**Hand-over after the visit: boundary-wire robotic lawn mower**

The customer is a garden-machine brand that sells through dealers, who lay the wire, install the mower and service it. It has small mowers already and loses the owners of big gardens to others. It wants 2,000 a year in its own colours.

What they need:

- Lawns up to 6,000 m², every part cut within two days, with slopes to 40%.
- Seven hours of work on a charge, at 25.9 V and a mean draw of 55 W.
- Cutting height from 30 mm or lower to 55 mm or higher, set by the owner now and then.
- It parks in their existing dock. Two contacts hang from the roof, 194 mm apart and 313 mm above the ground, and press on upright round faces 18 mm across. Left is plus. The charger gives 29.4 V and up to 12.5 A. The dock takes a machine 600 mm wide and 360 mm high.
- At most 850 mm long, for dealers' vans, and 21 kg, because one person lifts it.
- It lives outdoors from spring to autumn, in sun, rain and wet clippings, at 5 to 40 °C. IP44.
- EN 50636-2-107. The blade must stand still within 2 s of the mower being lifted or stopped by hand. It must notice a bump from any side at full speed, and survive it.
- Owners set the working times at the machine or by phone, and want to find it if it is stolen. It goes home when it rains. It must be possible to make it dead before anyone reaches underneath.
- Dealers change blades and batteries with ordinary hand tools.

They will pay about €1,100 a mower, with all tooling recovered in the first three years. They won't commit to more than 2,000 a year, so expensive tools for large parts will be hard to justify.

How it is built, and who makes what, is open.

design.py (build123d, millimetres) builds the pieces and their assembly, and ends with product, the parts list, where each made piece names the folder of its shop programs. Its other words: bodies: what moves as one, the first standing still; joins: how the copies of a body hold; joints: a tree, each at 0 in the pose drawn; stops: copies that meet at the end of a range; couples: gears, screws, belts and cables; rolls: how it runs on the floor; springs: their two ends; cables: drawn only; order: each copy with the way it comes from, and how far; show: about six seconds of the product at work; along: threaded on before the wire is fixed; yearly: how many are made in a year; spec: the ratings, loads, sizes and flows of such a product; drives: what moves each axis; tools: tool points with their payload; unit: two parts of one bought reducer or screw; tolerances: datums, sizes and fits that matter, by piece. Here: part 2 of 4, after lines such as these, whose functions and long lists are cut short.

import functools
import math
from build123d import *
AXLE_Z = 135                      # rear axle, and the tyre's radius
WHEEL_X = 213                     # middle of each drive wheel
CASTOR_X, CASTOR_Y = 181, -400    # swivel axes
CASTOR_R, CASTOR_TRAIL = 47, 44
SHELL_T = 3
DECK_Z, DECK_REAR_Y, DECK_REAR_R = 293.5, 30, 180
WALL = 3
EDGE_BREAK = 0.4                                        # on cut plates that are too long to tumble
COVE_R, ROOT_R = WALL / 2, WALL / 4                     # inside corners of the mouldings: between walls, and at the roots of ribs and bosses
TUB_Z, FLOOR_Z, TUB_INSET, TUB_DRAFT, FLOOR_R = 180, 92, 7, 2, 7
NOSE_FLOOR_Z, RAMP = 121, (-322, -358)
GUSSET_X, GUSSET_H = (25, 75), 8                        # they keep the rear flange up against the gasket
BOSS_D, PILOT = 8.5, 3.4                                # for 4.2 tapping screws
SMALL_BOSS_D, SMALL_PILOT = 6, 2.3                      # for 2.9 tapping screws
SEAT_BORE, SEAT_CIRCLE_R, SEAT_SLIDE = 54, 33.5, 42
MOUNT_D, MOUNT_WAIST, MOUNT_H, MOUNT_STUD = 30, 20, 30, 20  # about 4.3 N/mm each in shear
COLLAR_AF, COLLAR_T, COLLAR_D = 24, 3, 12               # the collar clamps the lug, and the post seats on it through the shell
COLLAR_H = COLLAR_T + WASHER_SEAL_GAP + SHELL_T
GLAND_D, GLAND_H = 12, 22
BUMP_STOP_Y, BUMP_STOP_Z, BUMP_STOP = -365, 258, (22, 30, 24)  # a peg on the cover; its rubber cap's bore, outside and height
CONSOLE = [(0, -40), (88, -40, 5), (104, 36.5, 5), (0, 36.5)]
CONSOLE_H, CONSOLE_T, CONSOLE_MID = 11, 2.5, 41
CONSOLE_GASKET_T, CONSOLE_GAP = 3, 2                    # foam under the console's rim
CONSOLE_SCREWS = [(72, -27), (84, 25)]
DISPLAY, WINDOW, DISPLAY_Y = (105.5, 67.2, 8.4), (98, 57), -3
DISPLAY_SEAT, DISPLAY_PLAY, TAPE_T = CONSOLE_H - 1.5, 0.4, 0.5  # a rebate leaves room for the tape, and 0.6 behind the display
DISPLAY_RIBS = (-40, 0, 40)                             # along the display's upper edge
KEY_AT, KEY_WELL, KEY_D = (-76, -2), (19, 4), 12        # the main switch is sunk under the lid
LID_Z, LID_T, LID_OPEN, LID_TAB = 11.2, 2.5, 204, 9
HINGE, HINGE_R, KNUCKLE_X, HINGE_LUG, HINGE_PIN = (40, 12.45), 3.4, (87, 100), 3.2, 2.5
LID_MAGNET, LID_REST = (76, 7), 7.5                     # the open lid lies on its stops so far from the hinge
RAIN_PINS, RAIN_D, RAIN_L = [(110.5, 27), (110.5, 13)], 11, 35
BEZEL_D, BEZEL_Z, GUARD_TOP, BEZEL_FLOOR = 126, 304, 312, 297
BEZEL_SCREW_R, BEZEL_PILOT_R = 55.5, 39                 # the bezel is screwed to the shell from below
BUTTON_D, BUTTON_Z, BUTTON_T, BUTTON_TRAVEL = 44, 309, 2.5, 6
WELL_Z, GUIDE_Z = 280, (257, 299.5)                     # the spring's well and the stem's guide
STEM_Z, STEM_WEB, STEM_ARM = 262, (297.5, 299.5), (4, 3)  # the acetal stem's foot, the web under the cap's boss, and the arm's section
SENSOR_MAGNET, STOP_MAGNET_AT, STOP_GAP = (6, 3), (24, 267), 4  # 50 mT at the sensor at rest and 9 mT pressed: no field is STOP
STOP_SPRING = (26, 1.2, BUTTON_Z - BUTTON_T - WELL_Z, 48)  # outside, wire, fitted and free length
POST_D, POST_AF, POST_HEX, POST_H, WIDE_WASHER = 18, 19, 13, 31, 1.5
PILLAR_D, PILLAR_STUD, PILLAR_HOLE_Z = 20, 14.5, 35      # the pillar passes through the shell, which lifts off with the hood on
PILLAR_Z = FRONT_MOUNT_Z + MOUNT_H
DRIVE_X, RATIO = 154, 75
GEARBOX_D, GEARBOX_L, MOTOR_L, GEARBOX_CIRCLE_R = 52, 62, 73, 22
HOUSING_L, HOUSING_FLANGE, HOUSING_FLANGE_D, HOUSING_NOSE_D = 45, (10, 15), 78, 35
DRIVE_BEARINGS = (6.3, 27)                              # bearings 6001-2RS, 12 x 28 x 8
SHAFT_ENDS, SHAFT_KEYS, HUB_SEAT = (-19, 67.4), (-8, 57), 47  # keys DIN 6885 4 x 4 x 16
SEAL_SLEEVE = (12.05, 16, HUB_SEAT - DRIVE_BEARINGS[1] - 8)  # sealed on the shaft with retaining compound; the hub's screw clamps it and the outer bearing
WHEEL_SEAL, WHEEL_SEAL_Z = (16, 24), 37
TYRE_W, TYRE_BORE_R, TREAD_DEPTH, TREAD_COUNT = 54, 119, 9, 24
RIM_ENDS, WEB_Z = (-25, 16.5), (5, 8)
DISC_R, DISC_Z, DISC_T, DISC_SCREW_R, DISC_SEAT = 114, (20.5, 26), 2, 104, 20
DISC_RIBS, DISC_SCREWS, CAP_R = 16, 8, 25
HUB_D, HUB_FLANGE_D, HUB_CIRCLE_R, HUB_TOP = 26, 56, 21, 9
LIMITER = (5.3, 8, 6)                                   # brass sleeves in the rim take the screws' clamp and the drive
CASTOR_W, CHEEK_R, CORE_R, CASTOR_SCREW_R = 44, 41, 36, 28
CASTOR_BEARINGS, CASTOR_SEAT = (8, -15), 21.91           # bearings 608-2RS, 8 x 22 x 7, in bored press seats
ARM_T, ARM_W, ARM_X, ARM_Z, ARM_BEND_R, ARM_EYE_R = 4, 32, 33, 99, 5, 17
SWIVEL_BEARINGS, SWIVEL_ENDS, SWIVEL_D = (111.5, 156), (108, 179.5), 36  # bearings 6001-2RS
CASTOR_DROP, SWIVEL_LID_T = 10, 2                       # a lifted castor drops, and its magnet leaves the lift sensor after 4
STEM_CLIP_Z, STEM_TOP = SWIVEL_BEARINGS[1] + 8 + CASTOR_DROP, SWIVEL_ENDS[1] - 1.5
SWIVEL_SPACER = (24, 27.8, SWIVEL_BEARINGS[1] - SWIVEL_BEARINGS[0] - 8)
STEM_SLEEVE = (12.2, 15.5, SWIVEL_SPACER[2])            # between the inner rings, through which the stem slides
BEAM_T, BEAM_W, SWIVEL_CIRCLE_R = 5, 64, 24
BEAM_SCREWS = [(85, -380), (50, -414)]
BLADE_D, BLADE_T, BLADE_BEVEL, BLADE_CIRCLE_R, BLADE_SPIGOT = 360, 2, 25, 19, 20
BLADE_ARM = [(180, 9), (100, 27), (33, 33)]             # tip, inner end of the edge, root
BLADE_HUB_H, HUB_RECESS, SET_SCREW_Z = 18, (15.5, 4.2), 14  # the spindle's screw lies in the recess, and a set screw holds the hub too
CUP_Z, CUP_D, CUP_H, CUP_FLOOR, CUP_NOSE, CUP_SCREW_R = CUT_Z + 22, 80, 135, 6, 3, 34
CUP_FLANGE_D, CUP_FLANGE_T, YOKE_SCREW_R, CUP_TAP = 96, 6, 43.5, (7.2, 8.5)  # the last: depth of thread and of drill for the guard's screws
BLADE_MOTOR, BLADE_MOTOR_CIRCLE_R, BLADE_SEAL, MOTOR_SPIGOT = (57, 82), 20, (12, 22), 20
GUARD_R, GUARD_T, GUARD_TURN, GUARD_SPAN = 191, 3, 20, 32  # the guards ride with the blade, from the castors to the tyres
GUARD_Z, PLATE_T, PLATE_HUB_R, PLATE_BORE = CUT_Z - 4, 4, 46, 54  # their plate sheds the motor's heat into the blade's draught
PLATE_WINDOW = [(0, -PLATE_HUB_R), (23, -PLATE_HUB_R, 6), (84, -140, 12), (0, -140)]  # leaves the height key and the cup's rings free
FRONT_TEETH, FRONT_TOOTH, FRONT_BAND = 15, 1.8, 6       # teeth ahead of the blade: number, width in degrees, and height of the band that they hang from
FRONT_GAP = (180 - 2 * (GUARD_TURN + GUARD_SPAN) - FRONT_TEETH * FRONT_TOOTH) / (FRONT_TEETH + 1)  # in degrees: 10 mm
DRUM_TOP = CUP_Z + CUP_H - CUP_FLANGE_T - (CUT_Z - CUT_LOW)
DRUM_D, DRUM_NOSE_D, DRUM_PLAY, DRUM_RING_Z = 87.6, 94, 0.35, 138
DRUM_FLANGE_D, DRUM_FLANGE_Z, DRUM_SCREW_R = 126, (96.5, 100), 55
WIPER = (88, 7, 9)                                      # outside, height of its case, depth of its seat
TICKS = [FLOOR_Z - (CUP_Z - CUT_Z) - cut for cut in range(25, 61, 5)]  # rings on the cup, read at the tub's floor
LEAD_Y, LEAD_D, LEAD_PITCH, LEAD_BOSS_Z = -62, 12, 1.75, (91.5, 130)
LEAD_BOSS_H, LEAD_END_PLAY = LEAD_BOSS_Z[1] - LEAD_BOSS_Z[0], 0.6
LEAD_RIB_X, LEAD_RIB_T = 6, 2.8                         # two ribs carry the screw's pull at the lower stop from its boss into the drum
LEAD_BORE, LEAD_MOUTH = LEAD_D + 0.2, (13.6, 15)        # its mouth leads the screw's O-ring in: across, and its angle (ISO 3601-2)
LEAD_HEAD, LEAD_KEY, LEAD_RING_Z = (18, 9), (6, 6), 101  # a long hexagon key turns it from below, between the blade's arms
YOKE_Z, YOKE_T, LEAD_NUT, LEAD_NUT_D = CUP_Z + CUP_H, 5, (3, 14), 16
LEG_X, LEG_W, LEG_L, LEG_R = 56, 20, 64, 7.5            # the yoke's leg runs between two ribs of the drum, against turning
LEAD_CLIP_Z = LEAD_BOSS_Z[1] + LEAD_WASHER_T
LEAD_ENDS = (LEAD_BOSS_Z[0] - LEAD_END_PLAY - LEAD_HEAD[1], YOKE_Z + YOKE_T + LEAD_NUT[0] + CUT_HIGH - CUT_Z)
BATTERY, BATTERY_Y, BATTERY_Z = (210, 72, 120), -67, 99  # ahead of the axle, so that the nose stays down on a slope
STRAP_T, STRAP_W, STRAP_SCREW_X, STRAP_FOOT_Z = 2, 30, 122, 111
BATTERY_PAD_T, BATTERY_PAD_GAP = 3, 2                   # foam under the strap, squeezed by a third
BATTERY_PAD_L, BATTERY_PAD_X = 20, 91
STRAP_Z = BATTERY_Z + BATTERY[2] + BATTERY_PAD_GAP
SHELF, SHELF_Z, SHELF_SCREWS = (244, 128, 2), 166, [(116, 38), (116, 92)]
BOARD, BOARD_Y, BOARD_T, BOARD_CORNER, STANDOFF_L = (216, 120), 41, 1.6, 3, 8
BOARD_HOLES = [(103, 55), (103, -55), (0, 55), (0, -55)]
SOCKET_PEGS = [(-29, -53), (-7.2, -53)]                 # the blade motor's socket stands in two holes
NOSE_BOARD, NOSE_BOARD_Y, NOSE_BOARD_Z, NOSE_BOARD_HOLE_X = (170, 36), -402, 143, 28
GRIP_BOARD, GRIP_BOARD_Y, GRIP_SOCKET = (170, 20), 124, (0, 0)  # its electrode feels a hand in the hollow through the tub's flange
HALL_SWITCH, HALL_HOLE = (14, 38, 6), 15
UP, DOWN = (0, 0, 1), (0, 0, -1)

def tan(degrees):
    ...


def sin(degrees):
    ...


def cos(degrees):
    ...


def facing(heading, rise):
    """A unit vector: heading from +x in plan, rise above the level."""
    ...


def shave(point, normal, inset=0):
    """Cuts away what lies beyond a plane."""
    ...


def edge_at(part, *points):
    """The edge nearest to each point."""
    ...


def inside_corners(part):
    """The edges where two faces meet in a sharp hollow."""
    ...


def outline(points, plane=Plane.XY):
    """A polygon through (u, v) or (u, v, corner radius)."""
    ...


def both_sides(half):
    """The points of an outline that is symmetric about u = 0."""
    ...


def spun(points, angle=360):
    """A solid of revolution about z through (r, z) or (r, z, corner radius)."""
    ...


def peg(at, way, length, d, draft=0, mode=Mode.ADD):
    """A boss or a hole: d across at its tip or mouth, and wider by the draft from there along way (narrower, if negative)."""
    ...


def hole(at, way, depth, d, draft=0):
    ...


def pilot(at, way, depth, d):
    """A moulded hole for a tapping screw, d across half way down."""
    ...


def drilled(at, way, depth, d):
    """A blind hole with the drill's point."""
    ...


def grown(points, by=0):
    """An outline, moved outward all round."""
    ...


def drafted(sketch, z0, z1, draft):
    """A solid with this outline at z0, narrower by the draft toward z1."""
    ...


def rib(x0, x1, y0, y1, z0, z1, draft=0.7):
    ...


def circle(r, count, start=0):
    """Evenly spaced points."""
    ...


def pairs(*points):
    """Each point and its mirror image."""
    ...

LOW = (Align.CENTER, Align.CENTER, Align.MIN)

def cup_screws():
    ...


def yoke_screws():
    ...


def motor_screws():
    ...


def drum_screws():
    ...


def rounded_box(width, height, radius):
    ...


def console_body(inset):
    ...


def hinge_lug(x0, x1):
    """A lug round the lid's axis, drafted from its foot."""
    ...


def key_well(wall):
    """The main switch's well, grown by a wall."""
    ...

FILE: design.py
def console_moulding():
    rest = Vector(HINGE) + Vector(-LID_REST, LID_T / 2 + 1.2).rotate(Axis.Z, -LID_OPEN)    # the open lid's neck
    under, w, h = CONSOLE_H - CONSOLE_T, DISPLAY[0] / 2 + DISPLAY_PLAY, DISPLAY[1] / 2 + DISPLAY_PLAY
    with BuildPart() as display_room:
        add(rib(-w, w, DISPLAY_Y - h, DISPLAY_Y + h, DISPLAY_SEAT, 0, -0.7))
        fillet([e for e in display_room.edges() if e.center().Z > 1], DISPLAY_PLAY)
    with BuildPart() as part:
        add(console_body(0))
        for side in (1, -1):
            for x in (KNUCKLE_X[0] - 0.2 - HINGE_LUG, KNUCKLE_X[1] + 0.2):
                add(hinge_lug(*sorted((side * x, side * (x + HINGE_LUG)))))
                add(rib(*sorted((side * (x + 0.1), side * (x + HINGE_LUG - 0.1))), CONSOLE[2][1] - 2, CONSOLE[2][1] + 1, CONSOLE_GAP, CONSOLE_H - 0.3))
            add(rib(*sorted((side * (KNUCKLE_X[0] - 3), side * (KNUCKLE_X[1] + 3))), CONSOLE[2][1] - 4, rest.X + 0.1, CONSOLE_GAP, rest.Y, 1))
        add(console_body(CONSOLE_T), mode=Mode.SUBTRACT)
        with Locations(*pairs(*CONSOLE_SCREWS)):
            peg((0, 0, 0), UP, under + 1, SMALL_BOSS_D, 1)
        for side in (1, -1):                            # ribs locate the display
            add(rib(*sorted((side * (w - 1), side * (w + 1.65))), -30, 24, under + 1, 1, 1))
        for x in DISPLAY_RIBS:
            add(rib(x - 0.8, x + 0.8, DISPLAY_Y + h - 1, CONSOLE[2][1] - 1, under + 1, CONSOLE_GASKET_T, 1))
        add(key_well(CONSOLE_T))
        fillet([e for e in inside_corners(part.part) if e.center().Y < CONSOLE[2][1] - 2 and abs(e.center().X) < KNUCKLE_X[1]], CONSOLE_T / 4)
        with Locations(*pairs(*CONSOLE_SCREWS)):
            pilot((0, 0, 0), UP, under, SMALL_PILOT)
        add(display_room.part, mode=Mode.SUBTRACT)
        add(Pos(0, DISPLAY_Y) * drafted(outline(rounded_box(*WINDOW, 2)), CONSOLE_H, under, 10), mode=Mode.SUBTRACT)
        add(key_well(0), mode=Mode.SUBTRACT)
        hole((*KEY_AT, CONSOLE_H), DOWN, CONSOLE_H, KEY_D + 0.2)
    return part.part


def make_console():
    with BuildPart() as part:
        add(console_moulding())
        for side in (1, -1):
            hole((side * (KNUCKLE_X[0] - 5), *HINGE), (side, 0, 0), 25, HINGE_PIN - 0.05)
    return part.part


def make_console_gasket():
    with BuildPart() as part:
        extrude(grown(both_sides(CONSOLE), 0.5), CONSOLE_GASKET_T)
        extrude(grown(both_sides(CONSOLE), -CONSOLE_T - 0.7), CONSOLE_GASKET_T, mode=Mode.SUBTRACT)
    return part.part


def make_display_tape():
    with BuildPart() as part:
        extrude(outline(rounded_box(*DISPLAY[:2], 1)), TAPE_T)
        extrude(outline(rounded_box(WINDOW[0] + 0.5, WINDOW[1] + 0.5, 2)), TAPE_T, mode=Mode.SUBTRACT)
    return part.part


def lid_moulding():
    top = LID_Z + LID_T
    plan = both_sides([(0, CONSOLE[0][1] - 3), (8, CONSOLE[0][1] - 3, 2), (9, CONSOLE[0][1]), (*CONSOLE[1][:2], 5), (CONSOLE[2][0] - 0.4, CONSOLE[2][1] - 1, 3), (0, CONSOLE[2][1] - 1)])
    with BuildPart() as part:
        add(drafted(outline(plan), LID_Z, top + 1, 3))
        add(drafted(grown(both_sides(CONSOLE), -3.6), top + 1, top, 20), mode=Mode.SUBTRACT)
        for side in (1, -1):
            x0, x1 = sorted((side * KNUCKLE_X[0], side * KNUCKLE_X[1]))
            peg((x0, *HINGE), (1, 0, 0), x1 - x0, 2 * HINGE_R - 0.4)
            add(rib(x0 + 0.5, x1 - 0.5, CONSOLE[2][1] - 6, HINGE[0], LID_Z, top + 1.2, 3))
        add(rib(-KNUCKLE_X[0] + 5, KNUCKLE_X[0] - 5, CONSOLE[2][1] - 5, HINGE[0] - 1, LID_Z, top + 1.2, 3))    # the bar between the knuckles
        add(rib(-7, 7, CONSOLE[0][1] - 2.8, CONSOLE[0][1] - 0.1, top, top + 1 + LID_TAB, 2))                   # a fingertip hooks under the tab
        peg((*LID_MAGNET, top + 1.5), DOWN, 2, 21, 20)
        hole((*LID_MAGNET, LID_Z), UP, 2, 18.1)
    return part.part


def make_console_lid():
    with BuildPart() as part:
        add(lid_moulding())
        for side in (1, -1):
            hole((side * (KNUCKLE_X[0] - 1), *HINGE), (side, 0, 0), 15, HINGE_PIN + 0.2)
    return part.part


def rain_pin_profile():
    r = RAIN_D / 2
    return [(0, 0), (r - 0.4, 0), (r, 0.4), (r, RAIN_L, 2), (0, RAIN_L)]


def make_rain_pin():
    with BuildPart() as part:
        add(spun(rain_pin_profile()))
        hole((0, 0, 0), UP, 10, 5)
        drilled((0, 0, 0), UP, 13, 4.2)
    return part.part


# ---- Stop button, posts and shell mounts


def button_guard(section, inset):
    """The raised bow ahead of the button, or the hollow in it."""
    with BuildPart() as part:
        add(spun(section, 150).rotate(Axis.Z, -165))
        for side in (1, -1):
            shave(facing(-90 + side * 52, 0) * (BEZEL_D / 2 - 6) + Vector(0, 0, GUARD_TOP), facing(-90 + side * 142, 35), inset)
    return part.part


def make_stop_bezel():
    r, foot, t, (low, high), p = BEZEL_D / 2, DECK_Z, 2.5, GUIDE_Z, BEZEL_PILOT_R
    cove, under = t / 2, BEZEL_FLOOR - t
    with BuildPart() as part:
        add(spun([(r + 0.1, foot), (r, 297, 12), (r - 3.5, BEZEL_Z, 3), (r - 11.5, BEZEL_Z, 3), (r - 14.5, BEZEL_FLOOR, 2), (14, BEZEL_FLOOR, 1), (13.5, WELL_Z, ROOT_R), (7.7, WELL_Z, ROOT_R), (7.4, high),
                  (5.1, high), (5.55, low), (7.45, low), (7.7, WELL_Z - t, cove), (16, WELL_Z - t), (16.5, under, cove), (p - 1.9, under, ROOT_R), (p - 1.8, foot - SHELL_T), (p - 0.1, foot - SHELL_T),
                  (p, under, ROOT_R), (r - 12.8, under, 3), (r - 9.7, BEZEL_Z - t, cove), (r - 5, BEZEL_Z - t, cove), (r - t, 296.4), (r + 0.1 - t, foot)]))
        add(button_guard([(r - 2, 296), (r - 0.3, 296), (r - 0.4, 298), (r - 4.6, GUARD_TOP, 1.8), (r - 8.8, GUARD_TOP, 1.8), (r - 12.2, 301), (r - 11, 301), (r - 10, 302.5), (r - 4.6, 302.5), (r - 2, 296.5)], 0))
        add(button_guard([(r - 9, BEZEL_Z - t - 0.5), (r - 5.1, BEZEL_Z - t - 0.5), (r - 6.1, GUARD_TOP - 2.5, 0.6), (r - 7.5, GUARD_TOP - 2.5, 0.6)], 2.2), mode=Mode.SUBTRACT)
        with Locations(*circle(BEZEL_SCREW_R, 3, 90)):
            peg((0, 0, foot), UP, BEZEL_Z - foot - 1.5, SMALL_BOSS_D, 1)
            pilot((0, 0, foot), UP, 8, SMALL_PILOT)
        seat = STOP_MAGNET_AT[1] + STOP_GAP + HALL_SWITCH[2]
        for side in (1, -1):
            peg((STOP_MAGNET_AT[0], side * HALL_HOLE, seat), UP, BEZEL_FLOOR - seat - 1, SMALL_BOSS_D, 1)
            fillet(inside_corners(part.part).sort_by_distance((STOP_MAGNET_AT[0], side * HALL_HOLE, under))[0], t / 4)
            pilot((STOP_MAGNET_AT[0], side * HALL_HOLE, seat), UP, 15, SMALL_PILOT)
            hole((0, side * 10, WELL_Z), DOWN, t, 3)    # rain drains from the well
        w = STEM_ARM[0] / 2 + 0.4                       # the slot of the stem's arm
        add(rib(0, 10, -w, w, low, STEM_Z + STEM_ARM[1], 1), mode=Mode.SUBTRACT)
    return part.part


def make_stop_stem():
    (w, h), (x, z), (d, thick), top = STEM_ARM, STOP_MAGNET_AT, SENSOR_MAGNET, BUTTON_Z - BUTTON_T
    with BuildPart() as part:
        add(spun([(3.35, STEM_Z), (5.3, STEM_Z), (4.85, top), (3.05, top), (2.95, STEM_WEB[1]), (1.6, STEM_WEB[1]), (1.6, STEM_WEB[0]), (3, STEM_WEB[0])]))
        add(rib(4, x, -w / 2, w / 2, STEM_Z, STEM_Z + h, 1))
        peg((x, 0, z), DOWN, z - STEM_Z, d + 3.6, 1)
        hole((x, 0, z), DOWN, thick, d - 0.2)
    return part.part


def make_stop_button():
    r, low, under, tip = BUTTON_D / 2, BEZEL_FLOOR + BUTTON_TRAVEL, BUTTON_Z - BUTTON_T, STEM_WEB[1] + 0.2
    with BuildPart() as part:
        add(spun([(0, BUTTON_Z), (r - 0.3, BUTTON_Z, 3.5), (r, low), (r - 2.5, low), (r - 2.7, under, 1), (2.95, under), (2.85, tip), (0, tip)]))
        pilot((0, 0, tip), UP, 7.8, SMALL_PILOT)
    return part.part


def make_stop_spring():
    outer, wire, fitted, _ = STOP_SPRING
    return ring(outer - 2 * wire, outer, fitted)


def post_profile():
    r = POST_D / 2
    return [(0, 0), (POST_AF / 2, 0), (11.5, 2 * tan(30)), (11.5, POST_HEX - 2.5 * tan(30)), (r, POST_HEX), (r, POST_H - 1), (r - 1, POST_H), (0, POST_H)]


def make_charging_post():
    with BuildPart() as part:
        with BuildSketch():
            RegularPolygon(POST_AF / 2, 6, major_radius=False)
        extrude(amount=POST_H)
        add(spun(post_profile()), mode=Mode.INTERSECT)
        hole((0, 0, 0), UP, 18, 8)
        drilled((0, 0, 0), UP, 22, 6.8)
    return part.part


def collar_profile():
    r = COLLAR_D / 2
    return [(4, 0), (COLLAR_AF, 0), (COLLAR_AF, COLLAR_T), (r, COLLAR_T), (r, COLLAR_H - 0.4), (r - 0.4, COLLAR_H), (4, COLLAR_H)]


def make_post_collar():
    with BuildPart() as part:
        add(hexagon(COLLAR_AF, COLLAR_H))
        add(spun(collar_profile()), mode=Mode.INTERSECT)
    return part.part


def pillar_profile():
    r, h = PILLAR_D / 2, DECK_Z - PILLAR_Z
    return [(0, 0), (r - 0.5, 0), (r, 0.5), (r, h - 1), (r - 1, h), (3.9, h), (3.9, h + 2.5), (5, h + 2.5), (5, h + PILLAR_STUD - 1), (4, h + PILLAR_STUD), (0, h + PILLAR_STUD)]


def make_hood_pillar():
    with BuildPart() as part:
        add(spun(pillar_profile()))
        hole((0, 0, 0), UP, 22, 8)
        drilled((0, 0, 0), UP, 26, 6.8)
        hole((PILLAR_D / 2, 0, PILLAR_HOLE_Z), (-1, 0, 0), PILLAR_D, 5)    # for a tommy bar
    return part.part


# ---- Wheel drive


def housing_profile():
    """The outside of the drive housing, from the gearbox to the wheel; the groove takes an O-ring 50 x 2."""
    s, f, n, (z0, z1) = SEAT_BORE / 2 - 0.15, HOUSING_FLANGE_D / 2, HOUSING_NOSE_D / 2, HOUSING_FLANGE
    return [(s - 0.6, 0), (s, 0.6), (s, 3.6), (25.35, 3.6), (25.35, 6.4), (s, 6.4), (s, z0), (f - 0.5, z0), (f, z0 + 0.5), (f, z1 - 0.5), (f - 0.5, z1), (n, z1), (n, HOUSING_L - 1), (n - 1, HOUSING_L)]


def housing_bore():
    """Seats of the seal and the two bearings, and the groove of the circlip DIN 472 28."""
    a, b = DRIVE_BEARINGS
    s = WHEEL_SEAL[1] / 2
    return [(s + 0.4, HOUSING_L), (s, HOUSING_L - 0.8), (s, WHEEL_SEAL_Z), (s - 1.5, WHEEL_SEAL_Z), (s - 1.5, b + 8), (14, b + 8), (14, a), (14.7, a), (14.7, a - 1.3), (14, a - 1.3), (14, 0.6), (14.6, 0)]


def make_drive_housing():
    with BuildPart() as part:
        add(spun(housing_profile() + housing_bore()))
        with Locations(*circle(GEARBOX_CIRCLE_R, 4), *circle(SEAT_CIRCLE_R, 4, 45)):
            hole((0, 0, 0), UP, HOUSING_FLANGE[1], 4.5)
    return part.part


def shaft_profile():
    (z0, z1), (a, b) = SHAFT_ENDS, DRIVE_BEARINGS
    return [(0, z0), (5.4, z0), (5.985, z0 + 0.6), (5.985, a - 1), (6, a - 0.5), (6, a + 8), (7.75, a + 8), (7.75, b), (6, b), (6, b + 8.5), (5.985, b + 9),
            (5.985, z1 - 0.8), (5.2, z1), (0, z1)]


def make_wheel_shaft():
    with BuildPart() as part:
        add(spun(shaft_profile()))
        for z in SHAFT_KEYS:
            with BuildSketch(keyway(3.5, z)):
                SlotOverall(16, 4)
            extrude(amount=4, mode=Mode.SUBTRACT)
        hole((0, 0, SHAFT_ENDS[1]), DOWN, 12, 5)
        drilled((0, 0, SHAFT_ENDS[1]), DOWN, 15, 4.2)
    return part.part


def sleeve_profile():
    bore, outside, length = SEAL_SLEEVE
    return [(bore / 2, 0), (outside / 2, 0), (outside / 2, length - 1), (outside / 2 - 0.35, length), (bore / 2, length)]


def make_seal_sleeve():
    with BuildPart() as part:
        add(spun(sleeve_profile()))
    return part.part


def keyed_bore(d, key, reach, z0, z1):
    hole((0, 0, z0), UP, z1 - z0, d)
    with Locations((0, 0, z0)):
        Box(reach, key, z1 - z0, align=(Align.MIN, Align.CENTER, Align.MIN), mode=Mode.SUBTRACT)


def wheel_hub_profile():
    r, f, z0, z1 = HUB_D / 2, HUB_FLANGE_D / 2, HUB_SEAT + DRIVE_X - WHEEL_X, WEB_Z[0]
    return [(6.4, z0), (r - 0.5, z0), (r, z0 + 0.5), (r, z1 - 8), (f - 0.5, z1 - 8), (f, z1 - 7.5), (f, z1 - 0.5), (f - 0.5, z1), (r, z1), (r, HUB_TOP - 0.6), (r - 0.6, HUB_TOP), (6, HUB_TOP), (6, z0 + 0.4)]

def make_wheel_hub():
    with BuildPart() as part:
        add(spun(wheel_hub_profile()))
        keyed_bore(12, 4, 7.8, -15, HUB_TOP)
        with Locations(*circle(HUB_CIRCLE_R, 4, 45)):
            hole((0, 0, WEB_Z[0]), DOWN, 8, 5)
    return part.part


def make_wheel_rim():
    (z0, z1), (w0, w1), r = RIM_ENDS, WEB_Z, TYRE_BORE_R
    with BuildPart() as part:
        add(spun([(HUB_D / 2 + 0.1, w0), (HUB_FLANGE_D / 2 + 3, w0), (HUB_FLANGE_D / 2 + 3.4, w0 - 20), (HUB_FLANGE_D / 2 + 5.2, w0 - 20), (HUB_FLANGE_D / 2 + 5.6, w0), (r - 3.4, w0, 1.5), (r - 2.7, z0), (r + 0.3, z0),
                  (r - 0.2, z1), (r - 3.1, z1), (r - 3.4, w1, 1.5), (HUB_D / 2 + 0.2, w1)]))
        with PolarLocations(0, DISC_SCREWS, start_angle=180 / DISC_SCREWS):
            add(rib(HUB_FLANGE_D / 2 + 4, r - 1.5, -1.15, 1.15, w0 + 1, w0 - 18))
        with Locations(*circle(DISC_SCREW_R, DISC_SCREWS)):
            peg((0, 0, DISC_SEAT), DOWN, DISC_SEAT - w1 + 1, SMALL_BOSS_D + 0.5, 1)
            pilot((0, 0, DISC_SEAT), DOWN, 12.5, SMALL_PILOT)
        with Locations(*circle(HUB_CIRCLE_R, 4, 45)):
            peg((0, 0, w0 + LIMITER[2] - 0.1), DOWN, LIMITER[2] - 1, LIMITER[1] + 4.6, 1)
            hole((0, 0, w0), UP, LIMITER[2], LIMITER[1] - 0.08)
    return part.part


def make_tyre():
    w, lip = TYRE_W / 2, DISC_SEAT + 0.3
    with BuildPart() as part:
        add(spun([(DISC_SCREW_R - 7, RIM_ENDS[1]), (TYRE_BORE_R, RIM_ENDS[1]), (TYRE_BORE_R, -w, 1.5), (AXLE_Z, -w, 2), (AXLE_Z, w, 2), (DISC_R + 4.5, w, 4), (DISC_R + 3, lip), (DISC_SCREW_R - 7, lip)]))
        for side in (1, -1):
            pocket = outline([(-12, side * (w + 1)), (-8, side * 0.6, 6), (8, side * 0.6, 6), (12, side * (w + 1))], Plane.YZ.offset(AXLE_Z - TREAD_DEPTH - 0.3))
            with PolarLocations(0, TREAD_COUNT, start_angle=(side > 0) * 180 / TREAD_COUNT):
                add(Solid.extrude(pocket.face(), (10, 0, 0)), mode=Mode.SUBTRACT)
        with Locations(*circle(DISC_SCREW_R, DISC_SCREWS)):
            hole((0, 0, RIM_ENDS[1]), UP, 5, SMALL_BOSS_D + 0.8)
    return part.part


def disc_height(r):
    return DISC_Z[0] + (DISC_Z[1] - DISC_Z[0]) * (r - CAP_R) / (DISC_R - CAP_R)


def make_wheel_disc():
    t, (z0, z1), start, end = DISC_T, DISC_Z, CAP_R + 7, DISC_SCREW_R - 10
    way = Vector(end - start, 0, disc_height(end) - disc_height(start))
    with BuildPart() as bead:
        add(Plane((start, 0, disc_height(start) - 1.3), x_dir=(0, 1, 0), z_dir=way) * spun([(0, -3.7), (3.7, -3.7, 3), (3.7, way.length + 3.7, 3), (0, way.length + 3.7)]))
        shave((start, 0, disc_height(start) - 1), (way.Z, 0, -way.X))
    with BuildPart() as part:
        add(spun([(0, z0 + 3), (CAP_R - 1.5, z0 + 3, 2), (CAP_R - 0.6, z0), (CAP_R, z0), (DISC_R - 0.2, z1, 2), (DISC_R, DISC_SEAT), (DISC_R - t, DISC_SEAT), (DISC_R - t - 0.2, z1 - t - 0.1),
                  (CAP_R, z0 - t), (CAP_R - 2.4, z0 - t), (CAP_R - 3.2, z0 + 1), (0, z0 + 1)]))
        with PolarLocations(0, DISC_RIBS):
            add(bead.part)
        with Locations(*circle(DISC_SCREW_R, DISC_SCREWS)):
            peg((0, 0, DISC_SEAT), UP, 4.4, 11.6, 3)
            hole((0, 0, DISC_SEAT + t), UP, 6, 8, -8)
            hole((0, 0, DISC_SEAT), UP, t, 3.2)
    return part.part


# ---- Castor


def arm_leg():
    """The castor arm's leg below its bend, seen from the side."""
    w, top = ARM_W / 2, ARM_Z - ARM_BEND_R
    with BuildSketch() as sketch:
        add(outline([(-w, top), (-w, 79, 24), (CASTOR_TRAIL - 8, CASTOR_R - 10), (CASTOR_TRAIL + 8, CASTOR_R + 9), (w, 82, 14), (w, top)]))
        with Locations((CASTOR_TRAIL, CASTOR_R)):
            Circle(ARM_EYE_R)
        fillet([v for v in sketch.vertices() if abs(math.dist((v.X, v.Y), (CASTOR_TRAIL, CASTOR_R)) - ARM_EYE_R) < 0.01 and abs(v.Y - CASTOR_R) > 0.01], 8)
        with Locations((CASTOR_TRAIL, CASTOR_R)):
            Circle(4.25, mode=Mode.SUBTRACT)
    return sketch.sketch


def arm_tab(length):
    """The castor arm's top, from its free end to the bend."""
    with BuildSketch() as sketch:
        add(outline([(-ARM_W / 2, -ARM_W / 2, 10), (length, -ARM_W / 2), (length, ARM_W / 2), (-ARM_W / 2, ARM_W / 2, 10)]))
        Circle(5.1, mode=Mode.SUBTRACT)
    return sketch.sketch


def make_left_castor_arm():
    x, z = ARM_X - ARM_BEND_R, ARM_Z - ARM_BEND_R
    with BuildPart() as part:
        extrude(Plane.XY.offset(ARM_Z) * arm_tab(x), ARM_T)
        extrude(Plane.YZ.offset(ARM_X) * arm_leg(), ARM_T, dir=(1, 0, 0))
        revolve(outline([(x, -ARM_W / 2), (x, ARM_W / 2), (x + ARM_T, ARM_W / 2), (x + ARM_T, -ARM_W / 2)], Plane((ARM_BEND_R, 0, z))), Axis((x, 0, z), (0, -1, 0)), 90)
    return part.part


def make_right_castor_arm():
    with BuildPart() as part:
        add(make_left_castor_arm().mirror(Plane.YZ))
    return part.part


def stem_profile():
    low, clip, z = SWIVEL_BEARINGS[0], STEM_CLIP_Z, ARM_Z + ARM_T
    return [(0, ARM_Z), (4.6, ARM_Z), (5, ARM_Z + 0.4), (5, z), (7.75, z), (7.75, low), (5.98, low), (5.98, clip), (5.75, clip), (5.75, clip + 1.1), (5.98, clip + 1.1),
            (5.98, STEM_TOP - 0.6), (5.4, STEM_TOP), (0, STEM_TOP)]


def make_castor_stem():
    with BuildPart() as part:
        add(spun(stem_profile()))
        drilled((0, 0, STEM_TOP), DOWN, SENSOR_MAGNET[1], SENSOR_MAGNET[0] + 0.1)
    return part.part


def swivel_profile():
    (z0, z1), f, seat = SWIVEL_ENDS, BEAM_W / 2 - 1, NOSE_FLOOR_Z - BEAM_T
    return [(f - 0.5, z0), (f, z0 + 0.5), (f, seat - 0.5), (f - 0.5, seat), (SWIVEL_D / 2, seat), (SWIVEL_D / 2, z1 - 0.5), (SWIVEL_D / 2 - 0.5, z1)]


def swivel_bore():
    (z0, z1), (a, b) = SWIVEL_ENDS, SWIVEL_BEARINGS
    return [(12, z1), (12, b + 8), (14, b + 8), (14, a), (14.7, a), (14.7, a - 1.3), (14, a - 1.3), (14, z0 + 0.5), (14.5, z0)]


def make_swivel_housing():
    with BuildPart() as part:
        add(spun(swivel_profile() + swivel_bore()))
        with Locations(*circle(SWIVEL_CIRCLE_R, 3)):
            hole((0, 0, SWIVEL_ENDS[0]), UP, 8, 5)
        with Locations((0, HALL_HOLE), (0, -HALL_HOLE)):
            hole((0, 0, SWIVEL_ENDS[1]), DOWN, 9, 3)
            drilled((0, 0, SWIVEL_ENDS[1]), DOWN, 11, 2.5)
    return part.part


def make_swivel_lid():
    with BuildPart() as part:
        peg((0, 0, 0), UP, SWIVEL_LID_T, SWIVEL_D + 4)
        with Locations((0, HALL_HOLE), (0, -HALL_HOLE)):
            hole((0, 0, 0), UP, SWIVEL_LID_T, 3.4)
    return part.part


def make_swivel_spacer():
    return ring(*SWIVEL_SPACER)


def make_stem_sleeve():
    return ring(*STEM_SLEEVE)


def beam_holes():
    return pairs((CASTOR_X, 0, SWIVEL_D + 0.3), *[(CASTOR_X + x, y, 5.5) for x, y in circle(SWIVEL_CIRCLE_R, 3)], *[(x, y - CASTOR_Y, 5) for x, y in BEAM_SCREWS])


def edges_broken(blank):
    """A flat blank with its outline, and any large window, chamfered on both faces."""
    with BuildPart() as part:
        add(blank)
        chamfer([e for face in part.faces().filter_by(Plane.XY) for wire in face.wires() if wire.length > 200 for e in wire.edges()], EDGE_BREAK)
    return part.part


def beam_blank():
    with BuildPart() as part:
        with BuildSketch():
            SlotCenterToCenter(2 * CASTOR_X, BEAM_W + 2)
        extrude(amount=BEAM_T)
        for x, y, d in beam_holes():
            hole((x, y, 0), UP, BEAM_T, d)
    return part.part


def make_castor_beam():
    return edges_broken(beam_blank())


def axle_profile():
    return [(0, -26), (3.2, -26), (4, -25.2), (4, -16), (3.2, -16), (3.2, -14), (4, -14), (4, 15), (6, 15), (6, 17), (7, 18), (7, ARM_X - 0.4), (6.6, ARM_X), (0, ARM_X)]


def make_castor_axle():
    with BuildPart() as part:
        add(spun(axle_profile()))
        hole((0, 0, ARM_X), DOWN, 11, 8)
        drilled((0, 0, ARM_X), DOWN, 13.5, 6.8)
    return part.part


def core_moulding():
    """The castor's core with stock in its bearing seats."""
    w, r, (a, b) = CASTOR_W / 2, CORE_R, CASTOR_BEARINGS
    with BuildPart() as part:
        add(spun([(10.7, w), (10.5, a), (9.7, a), (9.5, -a), (10.55, -a), (10.65, b), (13.4, b), (13.8, w - 6, COVE_R), (r - 3.3, w - 6, COVE_R), (r - 2.7, -w), (CHEEK_R, -w), (CHEEK_R - 0.1, -w + 3),
                  (r + 0.3, -w + 3, COVE_R), (r - 0.2, w - 3), (13.6, w - 3, ROOT_R), (13.5, w)]))
        with PolarLocations(0, 4, start_angle=45):
            add(rib(12.5, r - 1.5, -1.1, 1.1, w - 5, -10))
            peg((CASTOR_SCREW_R, 0, 3), UP, w - 8, SMALL_BOSS_D, 1)
        fillet([e for e in inside_corners(part.part) if not e.is_closed], ROOT_R)
        with PolarLocations(0, 4, start_angle=45):
            pilot((CASTOR_SCREW_R, 0, w - 3), DOWN, 14, SMALL_PILOT + 0.1)
    return part.part


def core_bores():
    """The outer and the inner bearing seat, each from its mouth."""
    w, seat, (a, b) = CASTOR_W / 2, CASTOR_SEAT / 2, CASTOR_BEARINGS
    return [(11.5, w), (11.2, w - 0.5), (11.2, 0.8 - b), (seat, -b), (seat, a), (10.2, a)], [(11.3, b), (seat, b + 0.6), (seat, -a), (10.2, -a)]


def make_castor_core():
    with BuildPart() as part:
        add(core_moulding())
        for bore in core_bores():
            add(spun([(0, bore[0][1]), *bore, (0, bore[-1][1])]), mode=Mode.SUBTRACT)
    return part.part


def make_castor_cheek():
    w, end = CASTOR_W / 2, ARM_X - 1
    with BuildPart() as part:
        add(spun([(13.75, w - 3, ROOT_R), (CHEEK_R, w - 3), (CHEEK_R - 0.1, w, 0.8), (16.4, w, 2), (16, end, 1), (7.6, end), (7.6, end - 2.5), (13.5, end - 2.5)]))
        for x, y in circle(CASTOR_SCREW_R, 4, 45):
            add(Pos(x, y, w) * spun([(0, 0), (3.15, 0), (1.65, -1.5), (1.65, -3), (0, -3)]), mode=Mode.SUBTRACT)
    return part.part


def make_castor_tread():
    w = CASTOR_W / 2
    with BuildPart() as part:
        add(spun([(CORE_R, -w + 3, COVE_R), (CHEEK_R + 0.1, -w + 3), (CHEEK_R + 0.1, -w), (CASTOR_R - 2, -w, 3), (CASTOR_R, -8, 60), (CASTOR_R, 8, 60), (CASTOR_R - 2, w, 3), (CHEEK_R + 0.1, w), (CHEEK_R + 0.1, w - 3), (CORE_R, w - 3)]))
    return part.part


# ---- Cutter


def blade_plan():
    tip, knee, root = BLADE_ARM
    arm = [(knee[0], -knee[1]), (tip[0], -tip[1]), tip, knee, (*root, 25)]
    with BuildSketch() as sketch:
        add(outline([(p[0] * cos(a) - p[1] * sin(a), p[0] * sin(a) + p[1] * cos(a), *p[2:]) for a in range(0, 360, 90) for p in arm]))
        Circle(BLADE_D / 2, mode=Mode.INTERSECT)
        Circle(BLADE_SPIGOT / 2 + 0.1, mode=Mode.SUBTRACT)
        with Locations(*circle(BLADE_CIRCLE_R, 4, 45)):
            Circle(2.75, mode=Mode.SUBTRACT)
    return sketch.sketch


def blade_edges():
    """Both edges of each arm, with the steel to their left; they run on past the tip and the knee."""
    tip, knee = Vector(BLADE_ARM[0]), Vector(BLADE_ARM[1])
    a, b = tip + (tip - knee) * 0.1, knee + (knee - tip) * 0.5
    return [[p.rotate(Axis.Z, turn) for p in edge] for turn in range(0, 360, 90) for edge in ((a, b), (Vector(b.X, -b.Y), Vector(a.X, -a.Y)))]


def make_blade():
    with BuildPart() as part:
        extrude(blade_plan(), BLADE_T)
        for a, b in blade_edges():
            wedge = outline([(-1, -tan(BLADE_BEVEL)), (6, 6 * tan(BLADE_BEVEL)), (-1, 6 * tan(BLADE_BEVEL))], Plane(a, x_dir=Vector(UP).cross(b - a), z_dir=b - a))
            extrude(wedge, (b - a).length, dir=(b - a).normalized(), mode=Mode.SUBTRACT)
    return part.part


def blade_hub_profile():
    r, t = BLADE_SPIGOT / 2, BLADE_T
    recess, floor = HUB_RECESS[0] / 2, HUB_RECESS[1]
    return [(recess, 0), (r - 0.4, 0), (r, 0.4), (r, t), (24.5, t), (25, t + 0.5), (25, t + 7.5), (24.5, t + 8), (12, t + 8), (12, BLADE_HUB_H - 0.5), (11.5, BLADE_HUB_H), (5.3, BLADE_HUB_H), (5, BLADE_HUB_H - 0.3),
            (5, floor), (recess, floor)]


def make_blade_hub():
    with BuildPart() as part:
        add(spun(blade_hub_profile()))
        keyed_bore(10, 3, 6.4, 0, BLADE_HUB_H)
        with Locations(*circle(BLADE_CIRCLE_R, 4, 45)):
            hole((0, 0, BLADE_T), UP, 8, 5)
        hole((0, -12, SET_SCREW_Z), (0, 1, 0), 9, 4)
    return part.part


def guard_blank():
    rim = GUARD_R + GUARD_T
    back = facing(GUARD_SPAN - GUARD_TURN, 0) * rim
    with BuildPart() as part:
        with BuildSketch():
            with BuildLine():
                Polyline(back, (0, PLATE_HUB_R), (0, -rim))
                ThreePointArc((0, -rim), (rim, 0), back)
            make_face()
            mirror(about=Plane.YZ)
            add(outline(both_sides(PLATE_WINDOW)), mode=Mode.SUBTRACT)
            Circle(PLATE_BORE / 2, mode=Mode.SUBTRACT)
            with Locations(*cup_screws()):
                Circle(2.25, mode=Mode.SUBTRACT)
        extrude(amount=PLATE_T)
    return part.part


def make_guard_plate():
    return edges_broken(guard_blank())


def make_blade_guard():
    top, outside = CUP_Z - PLATE_T, GUARD_R + GUARD_T
    with BuildPart() as part:
        add(spun([(GUARD_R, GUARD_Z), (outside, GUARD_Z), (outside, top), (GUARD_R, top)], 2 * GUARD_SPAN).rotate(Axis.Z, -GUARD_SPAN))
    return part.part


def make_front_guard():
    """A comb, rolled to the radius of the side guards."""
    top, outside, pitch = CUP_Z - PLATE_T, GUARD_R + GUARD_T, FRONT_TOOTH + FRONT_GAP
    span = FRONT_TEETH * pitch - FRONT_GAP
    start, root = -90 - span / 2, top - FRONT_BAND
    slot = spun([(GUARD_R - 1, GUARD_Z - 1), (outside + 1, GUARD_Z - 1), (outside + 1, root), (GUARD_R - 1, root)], FRONT_GAP)
    with BuildPart() as part:
        add(spun([(GUARD_R, GUARD_Z), (outside, GUARD_Z), (outside, top), (GUARD_R, top)], span).rotate(Axis.Z, start))
        for k in range(FRONT_TEETH - 1):
            add(slot.rotate(Axis.Z, start + FRONT_TOOTH + k * pitch), mode=Mode.SUBTRACT)
    return part.part


def cup_casting():
    """The motor cup with stock on its outside and on both ends."""
    r, top, s, m, f = CUP_D / 2, CUP_H + 0.4, BLADE_SEAL[1] / 2, BLADE_MOTOR[0] / 2 - 3, CUP_FLANGE_D / 2
    neck = CUP_H - CUP_FLANGE_T - 0.3
    with BuildPart() as part:
        add(spun([(MOTOR_SPIGOT / 2 - 0.9, CUP_FLOOR), (MOTOR_SPIGOT / 2 - 0.6, 3.5), (s - 0.8, 3.5), (s - 0.4, -CUP_NOSE), (s + 2.9, -CUP_NOSE), (s + 3.1, -0.4, 0.8), (r + 0.3, -0.4), (r + 1.5, neck, 0.8),
                  (f + 0.3, neck), (f + 0.5, top), (r - 2.2, top), (r - 4.1, CUP_FLOOR - 2.5, 1.5), (m + 2.5, CUP_FLOOR - 2.5, 1), (m, CUP_FLOOR)]))
        with Locations(*cup_screws()):
            peg((0, 0, CUP_TAP[1] + 3), DOWN, CUP_TAP[1], 7.2, 2)
            hole((0, 0, -0.4), UP, 8, 2.8, 1.5)
    return part.part


def cup_bore():
    """The seat of the shaft seal with its shoulder, and of the motor's spigot."""
    s, m, shoulder = BLADE_SEAL[1] / 2, MOTOR_SPIGOT / 2, 7 - CUP_NOSE
    return [(s + 0.3, -CUP_NOSE), (s, 0.6 - CUP_NOSE), (s, shoulder), (m, shoulder), (m, CUP_FLOOR)]


def cup_outside():
    """The face that slides in the drum, with the rings of the height scale, and the flange's underside."""
    r, neck = CUP_D / 2, CUP_H - CUP_FLANGE_T
    return [(r - 0.6, 0), (r, 1.6), *[p for z in TICKS for p in ((r, z - 0.5), (r - 0.2, z - 0.5), (r - 0.2, z + 0.5), (r, z + 0.5))], (r, neck), (CUP_FLANGE_D / 2, neck)]


def make_motor_cup():
    f, nose = CUP_FLANGE_D / 2, BLADE_SEAL[1] / 2 + 2.6
    with BuildPart() as part:
        add(cup_casting())
        add(spun([(nose, -CUP_NOSE), (nose, 0), *cup_outside(), (f, CUP_H), (0, CUP_H), (0, CUP_H + 1), (f + 5, CUP_H + 1), (f + 5, -CUP_NOSE)]), mode=Mode.SUBTRACT)
        add(spun([(0, -CUP_NOSE), *cup_bore(), (0, CUP_FLOOR)]), mode=Mode.SUBTRACT)
        with Locations(*cup_screws()):
            hole((0, 0, 0), UP, CUP_TAP[0], 4)
            drilled((0, 0, 0), UP, CUP_TAP[1], 3.3)
        with Locations(*yoke_screws()):
            hole((0, 0, CUP_H), DOWN, CUP_FLANGE_T, 4)
        with Locations(*motor_screws()):
            hole((0, 0, 0), UP, CUP_FLOOR, 4.5)
    return part.part


def drum_plan(by=0):
    with BuildSketch() as sketch:
        Circle(DRUM_FLANGE_D / 2 + by)
        add(outline([(-32 - by, -44), (-15 - by, LEAD_Y - 17 - by, 12), (15 + by, LEAD_Y - 17 - by, 12), (32 + by, -44)]))
    return sketch.sketch


def drum_moulding():
    """The height drum with stock in its bore."""
    r, n, (z0, z1), floor, seat = DRUM_D / 2, DRUM_NOSE_D / 2, DRUM_FLANGE_Z, FLOOR_Z + WALL, FLOOR_Z + WIPER[2]
    with BuildPart() as part:
        extrude(Plane.XY.offset(z0) * drum_plan(), z1 - z0 - 0.5)
        add(spun([(0, FLOOR_Z), (n - 0.1, FLOOR_Z), (n, z0), (n - 0.1, seat + 1, COVE_R), (r, seat + 4, COVE_R), (r - 0.75, DRUM_TOP), (0, DRUM_TOP)]))
        fillet(inside_corners(part.part).filter_by(GeomType.CIRCLE), COVE_R)
        peg((0, LEAD_Y, LEAD_BOSS_Z[1]), DOWN, LEAD_BOSS_Z[1] - z0, LEAD_D + 6.4, 1)
        peg((0, LEAD_Y, LEAD_BOSS_Z[0]), UP, z0 - LEAD_BOSS_Z[0], LEAD_D + 6.4, 1)
        with Locations(*drum_screws()):
            peg((0, 0, floor + 16), DOWN, floor + 16 - z0, BOSS_D, 1)
            peg((0, 0, floor), UP, z0 - floor, BOSS_D - 1, 1)
        for x in (-LEAD_RIB_X, LEAD_RIB_X):
            add(rib(x - LEAD_RIB_T / 2, x + LEAD_RIB_T / 2, LEAD_Y + 4, -r + 2.5, z0 + 1, LEAD_BOSS_Z[1] - 2, 0.55))
        for side in (1, -1):
            y0, y1 = sorted((side * LEG_W / 2, side * (LEG_W / 2 + 3.4)))
            add(rib(r - 4, LEG_X + YOKE_T - 1, y0, y1, z0 + 1, DRUM_TOP - 1, 0.55))
        fillet(inside_corners(part.part), ROOT_R)
        with Locations(*drum_screws()):
            pilot((0, 0, floor), UP, 14, PILOT)
        add(spun([(0, FLOOR_Z), (WIPER[0] / 2 - 0.3, FLOOR_Z), (WIPER[0] / 2 - 0.4, seat - 0.3), (CUP_D / 2 - 0.1, seat - 0.3), (CUP_D / 2 - 0.9, DRUM_TOP), (0, DRUM_TOP)]), mode=Mode.SUBTRACT)
        hole((0, 0, DRUM_TOP), DOWN, 2, CUP_D + 1.8, 45)
        hole((0, LEAD_Y, LEAD_BOSS_Z[0]), UP, LEAD_BOSS_H, LEAD_D - 0.3, 0.55)
        hole((0, LEAD_Y, LEAD_BOSS_Z[0]), UP, 4, *LEAD_MOUTH)
        fillet(edge_at(part.part, (0, LEAD_Y + LEAD_MOUTH[0] / 2, LEAD_BOSS_Z[0])), 0.3)
    return part.part


def drum_bore():
    """The wiper's seat and the cup's guide, with the groove of an O-ring 80 x 2.5."""
    r, w, z, seat = (CUP_D + DRUM_PLAY) / 2, WIPER[0] / 2, DRUM_RING_Z, FLOOR_Z + WIPER[2]
    groove = CUP_D / 2 + 2.1
    return [(w + 0.5, FLOOR_Z), (w, FLOOR_Z + 1), (w, seat), (r, seat), (r, z - 1.65), (groove, z - 1.65), (groove, z + 1.65), (r, z + 1.65), (r, DRUM_TOP)]


def make_height_drum():
    with BuildPart() as part:
        add(drum_moulding())
        add(spun([(0, FLOOR_Z), *drum_bore(), (0, DRUM_TOP)]), mode=Mode.SUBTRACT)
        hole((0, LEAD_Y, LEAD_BOSS_Z[0]), UP, LEAD_BOSS_H, LEAD_BORE)
    return part.part


def make_drum_gasket():
    with BuildPart() as part:
        extrude(drum_plan(1), 2)
        for x, y, d in [(0, 0, DRUM_NOSE_D + COVE_R), (0, LEAD_Y, LEAD_D + 7), *[(x, y, BOSS_D - 0.5) for x, y in drum_screws()]]:
            hole((x, y, 0), UP, 2, d)
    return part.part


def yoke_plan(reach):
    """The yoke in the flat, with its leg as far as reach."""
    with BuildSketch() as sketch:
        Circle(CUP_FLANGE_D / 2)
        add(outline([(-27, -30), (-14, LEAD_Y - 15, 12), (14, LEAD_Y - 15, 12), (27, -30)]))
        Rectangle(reach, LEG_W, align=(Align.MIN, Align.CENTER))
        Circle(28, mode=Mode.SUBTRACT)
    return sketch.sketch


def make_height_yoke():
    t, r = YOKE_T, LEG_R
    with BuildPart() as part:
        extrude(yoke_plan(LEG_X - r), t)
        extrude(outline([(LEG_X - r, 0), (LEG_X, 0, r - 0.01), (LEG_X, -LEG_L), (LEG_X + t, -LEG_L), (LEG_X + t, t, r + t - 0.01), (LEG_X - r, t)], Plane.XZ), LEG_W / 2, both=True)
        hole((0, LEAD_Y, 0), UP, t, LEAD_NUT_D)
        with Locations(*yoke_screws()):
            hole((0, 0, 0), UP, t, 4.5)
    return part.part


def lead_nut_profile():
    """The flange lies on top of the yoke, and the shank is knurled."""
    flange, h = LEAD_NUT
    bore, r = LEAD_D / 2, LEAD_NUT_D / 2
    return [(bore, -flange), (r + 1.6, -flange), (r + 2, -flange + 0.4), (r + 2, 0), (r + 0.045, 0), (r + 0.045, h - flange - 0.8), (r - 0.4, h - flange), (bore, h - flange)]


def make_height_nut():
    with BuildPart() as part:
        add(spun(lead_nut_profile()))
    return part.part


def lead_profile():
    """The height screw: head, grooves of an O-ring 9.5 x 1.5 and of the circlip, and thread."""
    (z0, z1), r, head, ring_z, clip = LEAD_ENDS, LEAD_D / 2, LEAD_HEAD[0] / 2, LEAD_RING_Z, LEAD_CLIP_Z
    return [(0, z0), (head - 0.8, z0), (head, z0 + 0.8), (head, z0 + LEAD_HEAD[1]), (r, z0 + LEAD_HEAD[1]), (r, ring_z - 1.05), (r - 1.15, ring_z - 1.05), (r - 1.15, ring_z + 1.05), (r, ring_z + 1.05),
            (r, clip - 0.1), (5.75, clip - 0.1), (5.75, clip + 1), (r, clip + 1), (r, z1 - 1.2), (r - 1.2, z1), (0, z1)]


def make_height_screw():
    (z0, z1), (across, depth) = LEAD_ENDS, LEAD_KEY
    with BuildPart() as part:
        add(spun(lead_profile()))
        drilled((0, 0, z0), UP, depth + 1.5, across)
        hex_socket(z0 + depth, across + 0.1, depth)
        hole((0, 0, z1), DOWN, 10, 4)
        drilled((0, 0, z1), DOWN, 12.5, 3.3)
    return part.part


# ---- Battery strap, shelf and boards


def make_battery_strap():
    t, x, top, foot = STRAP_T, BATTERY[0] / 2 + 0.3, STRAP_Z, STRAP_FOOT_Z
    end = STRAP_SCREW_X + 8
    half = [(0, top + t), (x + t, top + t, 2 * t), (x + t, foot + t, t), (end, foot + t), (end, foot), (x, foot, 2 * t), (x, top, t), (0, top)]
    with BuildPart() as part:
        extrude(outline([*half[1:-1], *[(-p[0], *p[1:]) for p in reversed(half[1:-1])]], Plane.XZ), STRAP_W / 2, both=True)
        for side in (1, -1):
            hole((side * STRAP_SCREW_X, 0, foot), UP, t, 4.5)
    return part.part


def make_battery_pad():
    with BuildPart() as part:
        extrude(outline(rounded_box(BATTERY_PAD_L, STRAP_W - 2, 3)), BATTERY_PAD_T)
    return part.part


def make_board_shelf():
    with BuildPart() as part:
        extrude(outline(rounded_box(*SHELF[:2], 5)), SHELF[2])
        for x, y, d in [*[(x, y - BOARD_Y, 4.5) for x, y in pairs(*SHELF_SCREWS)], *[(x, y, 4.2) for x, y in pairs(*BOARD_HOLES)]]:
            hole((x, y, 0), UP, SHELF[2], d)
    return part.part


def bare_board(size, holes):
    with BuildPart() as part:
        extrude(outline(rounded_box(*size, BOARD_CORNER)), BOARD_T)
        with Locations(*holes):
            hole((0, 0, 0), UP, BOARD_T, 3.2)
    return part.part


def make_main_board():
    return bare_board(BOARD, [*pairs(*BOARD_HOLES), *SOCKET_PEGS])


def make_nose_board():
    return bare_board(NOSE_BOARD, pairs((NOSE_BOARD_HOLE_X, 0)))


def make_grip_board():
    return bare_board(GRIP_BOARD, pairs((GUSSET_X[1], 0)))


# ---- Bought parts


def ring(bore, outside, height):
    with BuildPart() as part:
        peg((0, 0, 0), UP, height, outside)
        if bore:
            hole((0, 0, 0), UP, height, bore)
    return part.part


def cased(width, depth, height, radius):
    with BuildPart() as part:
        Box(width, depth, height, align=LOW)
        fillet(part.edges(), radius)
    return part.part


def hex_socket(top, across, depth):
    with BuildSketch(Plane.XY.offset(top)) as sketch:
        RegularPolygon(across / 2, 6, major_radius=False)
    extrude(sketch.sketch, -depth, mode=Mode.SUBTRACT)


def cross_recess(top, d):
    for turn in (0, 90):
        extrude(outline([(-0.55 * d, top), (0.55 * d, top), (0.1 * d, top - 0.5 * d), (-0.1 * d, top - 0.5 * d)], Plane.XZ.rotated((0, 0, turn))), 0.1 * d, both=True, mode=Mode.SUBTRACT)


def shank(d, length, point=0):
    return [(d / 2, 0), (d / 2, -length + (point or 0.12 * d)), (0.1 * d if point else 0.38 * d, -length), (0, -length)]


def tapping_screw(d, length):
    r, h = 0.95 * d, 0.83 * d
    with BuildPart() as part:
        add(spun([(0, h), (0.62 * d, h), (r, 0.58 * h), (r, 0), *shank(d, length, 0.8 * d)]))
        cross_recess(h, d)
    return part.part


def countersunk_screw(d, length):
    with BuildPart() as part:
        add(spun([(0, 0), (d, 0), (d / 2, -d / 2), (d / 2, -length + 1.2 * d), (0.1, -length), (0, -length)]))
        cross_recess(0, d)
    return part.part


def cap_screw(d, length):
    r, key = {4: (3.5, 3), 5: (4.25, 4)}[d]
    with BuildPart() as part:
        add(spun([(0, d), (r - 0.1 * d, d), (r, 0.9 * d), (r, 0), *shank(d, length)]))
        hex_socket(d, key, 0.55 * d)
    return part.part


def button_screw(d, length):
    r, h, key = {3: (2.85, 1.65, 2), 4: (3.8, 2.2, 2.5), 5: (4.75, 2.75, 3), 8: (7, 4.4, 5)}[d]
    with BuildPart() as part:
        add(spun([(0, h), (0.4 * r, h), (0.78 * r, 0.68 * h, 0.6 * r), (r, 0.15 * h), (r, 0), *shank(d, length)]))
        hex_socket(h, key, 0.6 * h)
    return part.part


def nut(d, across, height, crown):
    """A hexagon with a turned crown on it."""
    with BuildPart() as part:
        add(hexagon(across, height))
        add(spun([(0, 0), (across / 2, 0), (0.6 * across, 0.1 * across), (0.6 * across, height - 0.1 * across), (across / 2, height), (0, height)]), mode=Mode.INTERSECT)
        add(spun(crown))
        hole((0, 0, 0), UP, 12, d)
    return part.part


def make_lock_nut():
    return nut(8, 13, 6.8, [(0, 6.8), (6.1, 6.8), (5.2, 9.2), (0, 9.2)])


def make_dome_nut():
    return nut(10, 16, 8, [(0, 8), (7.6, 8), (7.6, 20, 7.5), (0, 20)])


def bearing_inner(bore, outside, width):
    return ring(bore, bore + 0.32 * (outside - bore), width)


def bearing_outer(bore, outside, width):
    a, b, r = (bore + 0.32 * (outside - bore)) / 2 + 0.1, outside / 2 - 0.14 * (outside - bore), outside / 2
    return spun([(a, 0.3), (b, 0.3), (b, 0), (r, 0), (r, width), (b, width), (b, width - 0.3), (a, width - 0.3)])


def make_bore_circlip():
    with BuildPart() as part:
        with BuildSketch():
            Circle(14.7)
            with Locations((0, -0.6)):
                Circle(12.4, mode=Mode.SUBTRACT)
            with Locations((0, -10.2)):
                Rectangle(13, 2.9, align=(Align.CENTER, Align.MAX))
            Rectangle(5.4, 30, align=(Align.CENTER, Align.MAX), mode=Mode.SUBTRACT)
        extrude(amount=1.2)
    return part.part


def make_shaft_circlip():
    with BuildPart() as part:
        with BuildSketch():
            with Locations((0, 0.36)):
                Circle(7.19)
            with Locations((-3.35, -3.45), (3.35, -3.45)):
                Rectangle(3.4, 9, align=(Align.CENTER, Align.MAX))
            Circle(9.05, mode=Mode.INTERSECT)
            Circle(5.75, mode=Mode.SUBTRACT)
            Rectangle(3.3, 12, align=(Align.CENTER, Align.MAX), mode=Mode.SUBTRACT)
            with Locations((-3.35, -6.55), (3.35, -6.55)):
                Circle(0.85, mode=Mode.SUBTRACT)
        extrude(amount=1)
    return part.part


def keyway(floor, z):
    """The place of a key in a shaft along z."""
    return Plane((floor, 0, z), x_dir=UP, z_dir=(1, 0, 0))


def o_ring(bore, cord):
    with BuildPart() as part:
        Torus((bore + cord) / 2, cord / 2)
    return part.part


def shaft_seal(bore, outside):
    """7 wide; the air side lies on z = 0."""
    section = [(0.93, 0), (1, 0.7), (1, 6.3), (0.93, 7), (0.76, 7), (0.72, 2), (0.42, 2), (0.42, 3.9), (0.52, 5.6), (0.42, 6.6), (0.32, 6.6), (0, 5), (0.28, 2), (0, 0.7), (0, 0.3), (0.3, 0)]
    return spun([((bore + share * (outside - bore)) / 2, z) for share, z in section])


def make_cup_wiper():
    """Its back lies on z = 0, and its lip points down."""
    r, w, h = CUP_D / 2, WIPER[0] / 2, WIPER[1]
    return spun([(r + 0.8, 0), (w, 0), (w, -h), (r + 2.4, -h), (r + 0.8, -h - 2), (r, -h - 2), (r + 0.8, -h + 1)])


def make_hall_switch():
    with BuildPart() as part:
        add(cased(*HALL_SWITCH, 1))
        for side in (1, -1):
            hole((0, side * HALL_HOLE, 0), UP, HALL_SWITCH[2], 3.2)
    return part.part


def make_key_switch():
    """Its head stands on z = 0."""
    with BuildPart() as part:
        add(spun([(0, 3.2), (6.5, 3.2), (7.5, 2), (7.5, 0), (KEY_D / 2, 0), (KEY_D / 2, -28), (0, -28)]))
        with Locations((0, 0, 3.2)):
            Box(1.6, 6, 5, mode=Mode.SUBTRACT)
    return part.part


def make_panel_socket():
    with BuildPart() as part:
        add(hexagon(15, 3.5))
        add(spun([(0, -10), (GLAND_D / 2, -10), (GLAND_D / 2, 0), (4, 0), (4, 11), (2.8, 11), (2.8, 4), (0, 4)]))
    return part.part


def make_set_screw():
    with BuildPart() as part:
        add(spun([(0, 0), *shank(4, 6)]))
        hex_socket(0, 2, 2.3)
    return part.part

def make_mount_rubber():
    r, h = MOUNT_D / 2, MOUNT_H - 4
    return spun([(0, 0), (r, 0), (r, 1.5), (MOUNT_WAIST / 2 - 1.5, h / 2, 9), (r, h - 1.5), (r, h), (0, h)])


def make_bump_stop():
    """Its floor lies on z = 0."""
    bore, outside, height = BUMP_STOP
    return spun([(0, 0), (bore / 2, 0), (bore / 2, 3 - height), (outside / 2, 3 - height), (outside / 2, 3, 2), (0, 3)])


def parallel_key(width, length):
    with BuildPart() as part:
        with BuildSketch():
            SlotOverall(length, width)
        extrude(amount=width)
        chamfer(part.faces().sort_by(Axis.Z)[0].edges() + part.faces().sort_by(Axis.Z)[-1].edges(), 0.2)
    return part.part


def make_gearbox():
    r, z = GEARBOX_D / 2, -GEARBOX_L
    with BuildPart() as part:
        add(spun([(10.1, 3), (13.95, 3), (13.95, 0), (r - 0.5, 0), (r, -0.5), (r, z), (3.1, z), (3.1, z + 4), (r - 4, z + 4), (r - 4, -22), (10.1, -22)]))
        with Locations(*circle(GEARBOX_CIRCLE_R, 4)):
            hole((0, 0, 0), DOWN, 12, 4)
    return part.part


def make_gearbox_output():
    r, z = GEARBOX_D / 2 - 4.5, -GEARBOX_L + 4.1
    with BuildPart() as part:
        add(spun([(0, 2.8), (10, 2.8), (10, -22.1), (r, -22.1), (r, z), (3.6, z), (3.6, z + 9), (0, z + 9)]))
        keyed_bore(12, 4, 7.8, SHAFT_ENDS[0] - 1, 3)
    return part.part


def make_wheel_motor():
    r, z0, z1 = GEARBOX_D / 2, -GEARBOX_L - MOTOR_L, -GEARBOX_L
    return spun([(0, z0), (r - 2, z0), (r, z0 + 2), (r, z1 - 0.6), (r - 0.6, z1), (3.1, z1), (3.1, z1 - 8), (14.5, z1 - 8), (14.5, z0 + 14), (3.1, z0 + 14), (3.1, z0 + 4), (0, z0 + 4)])
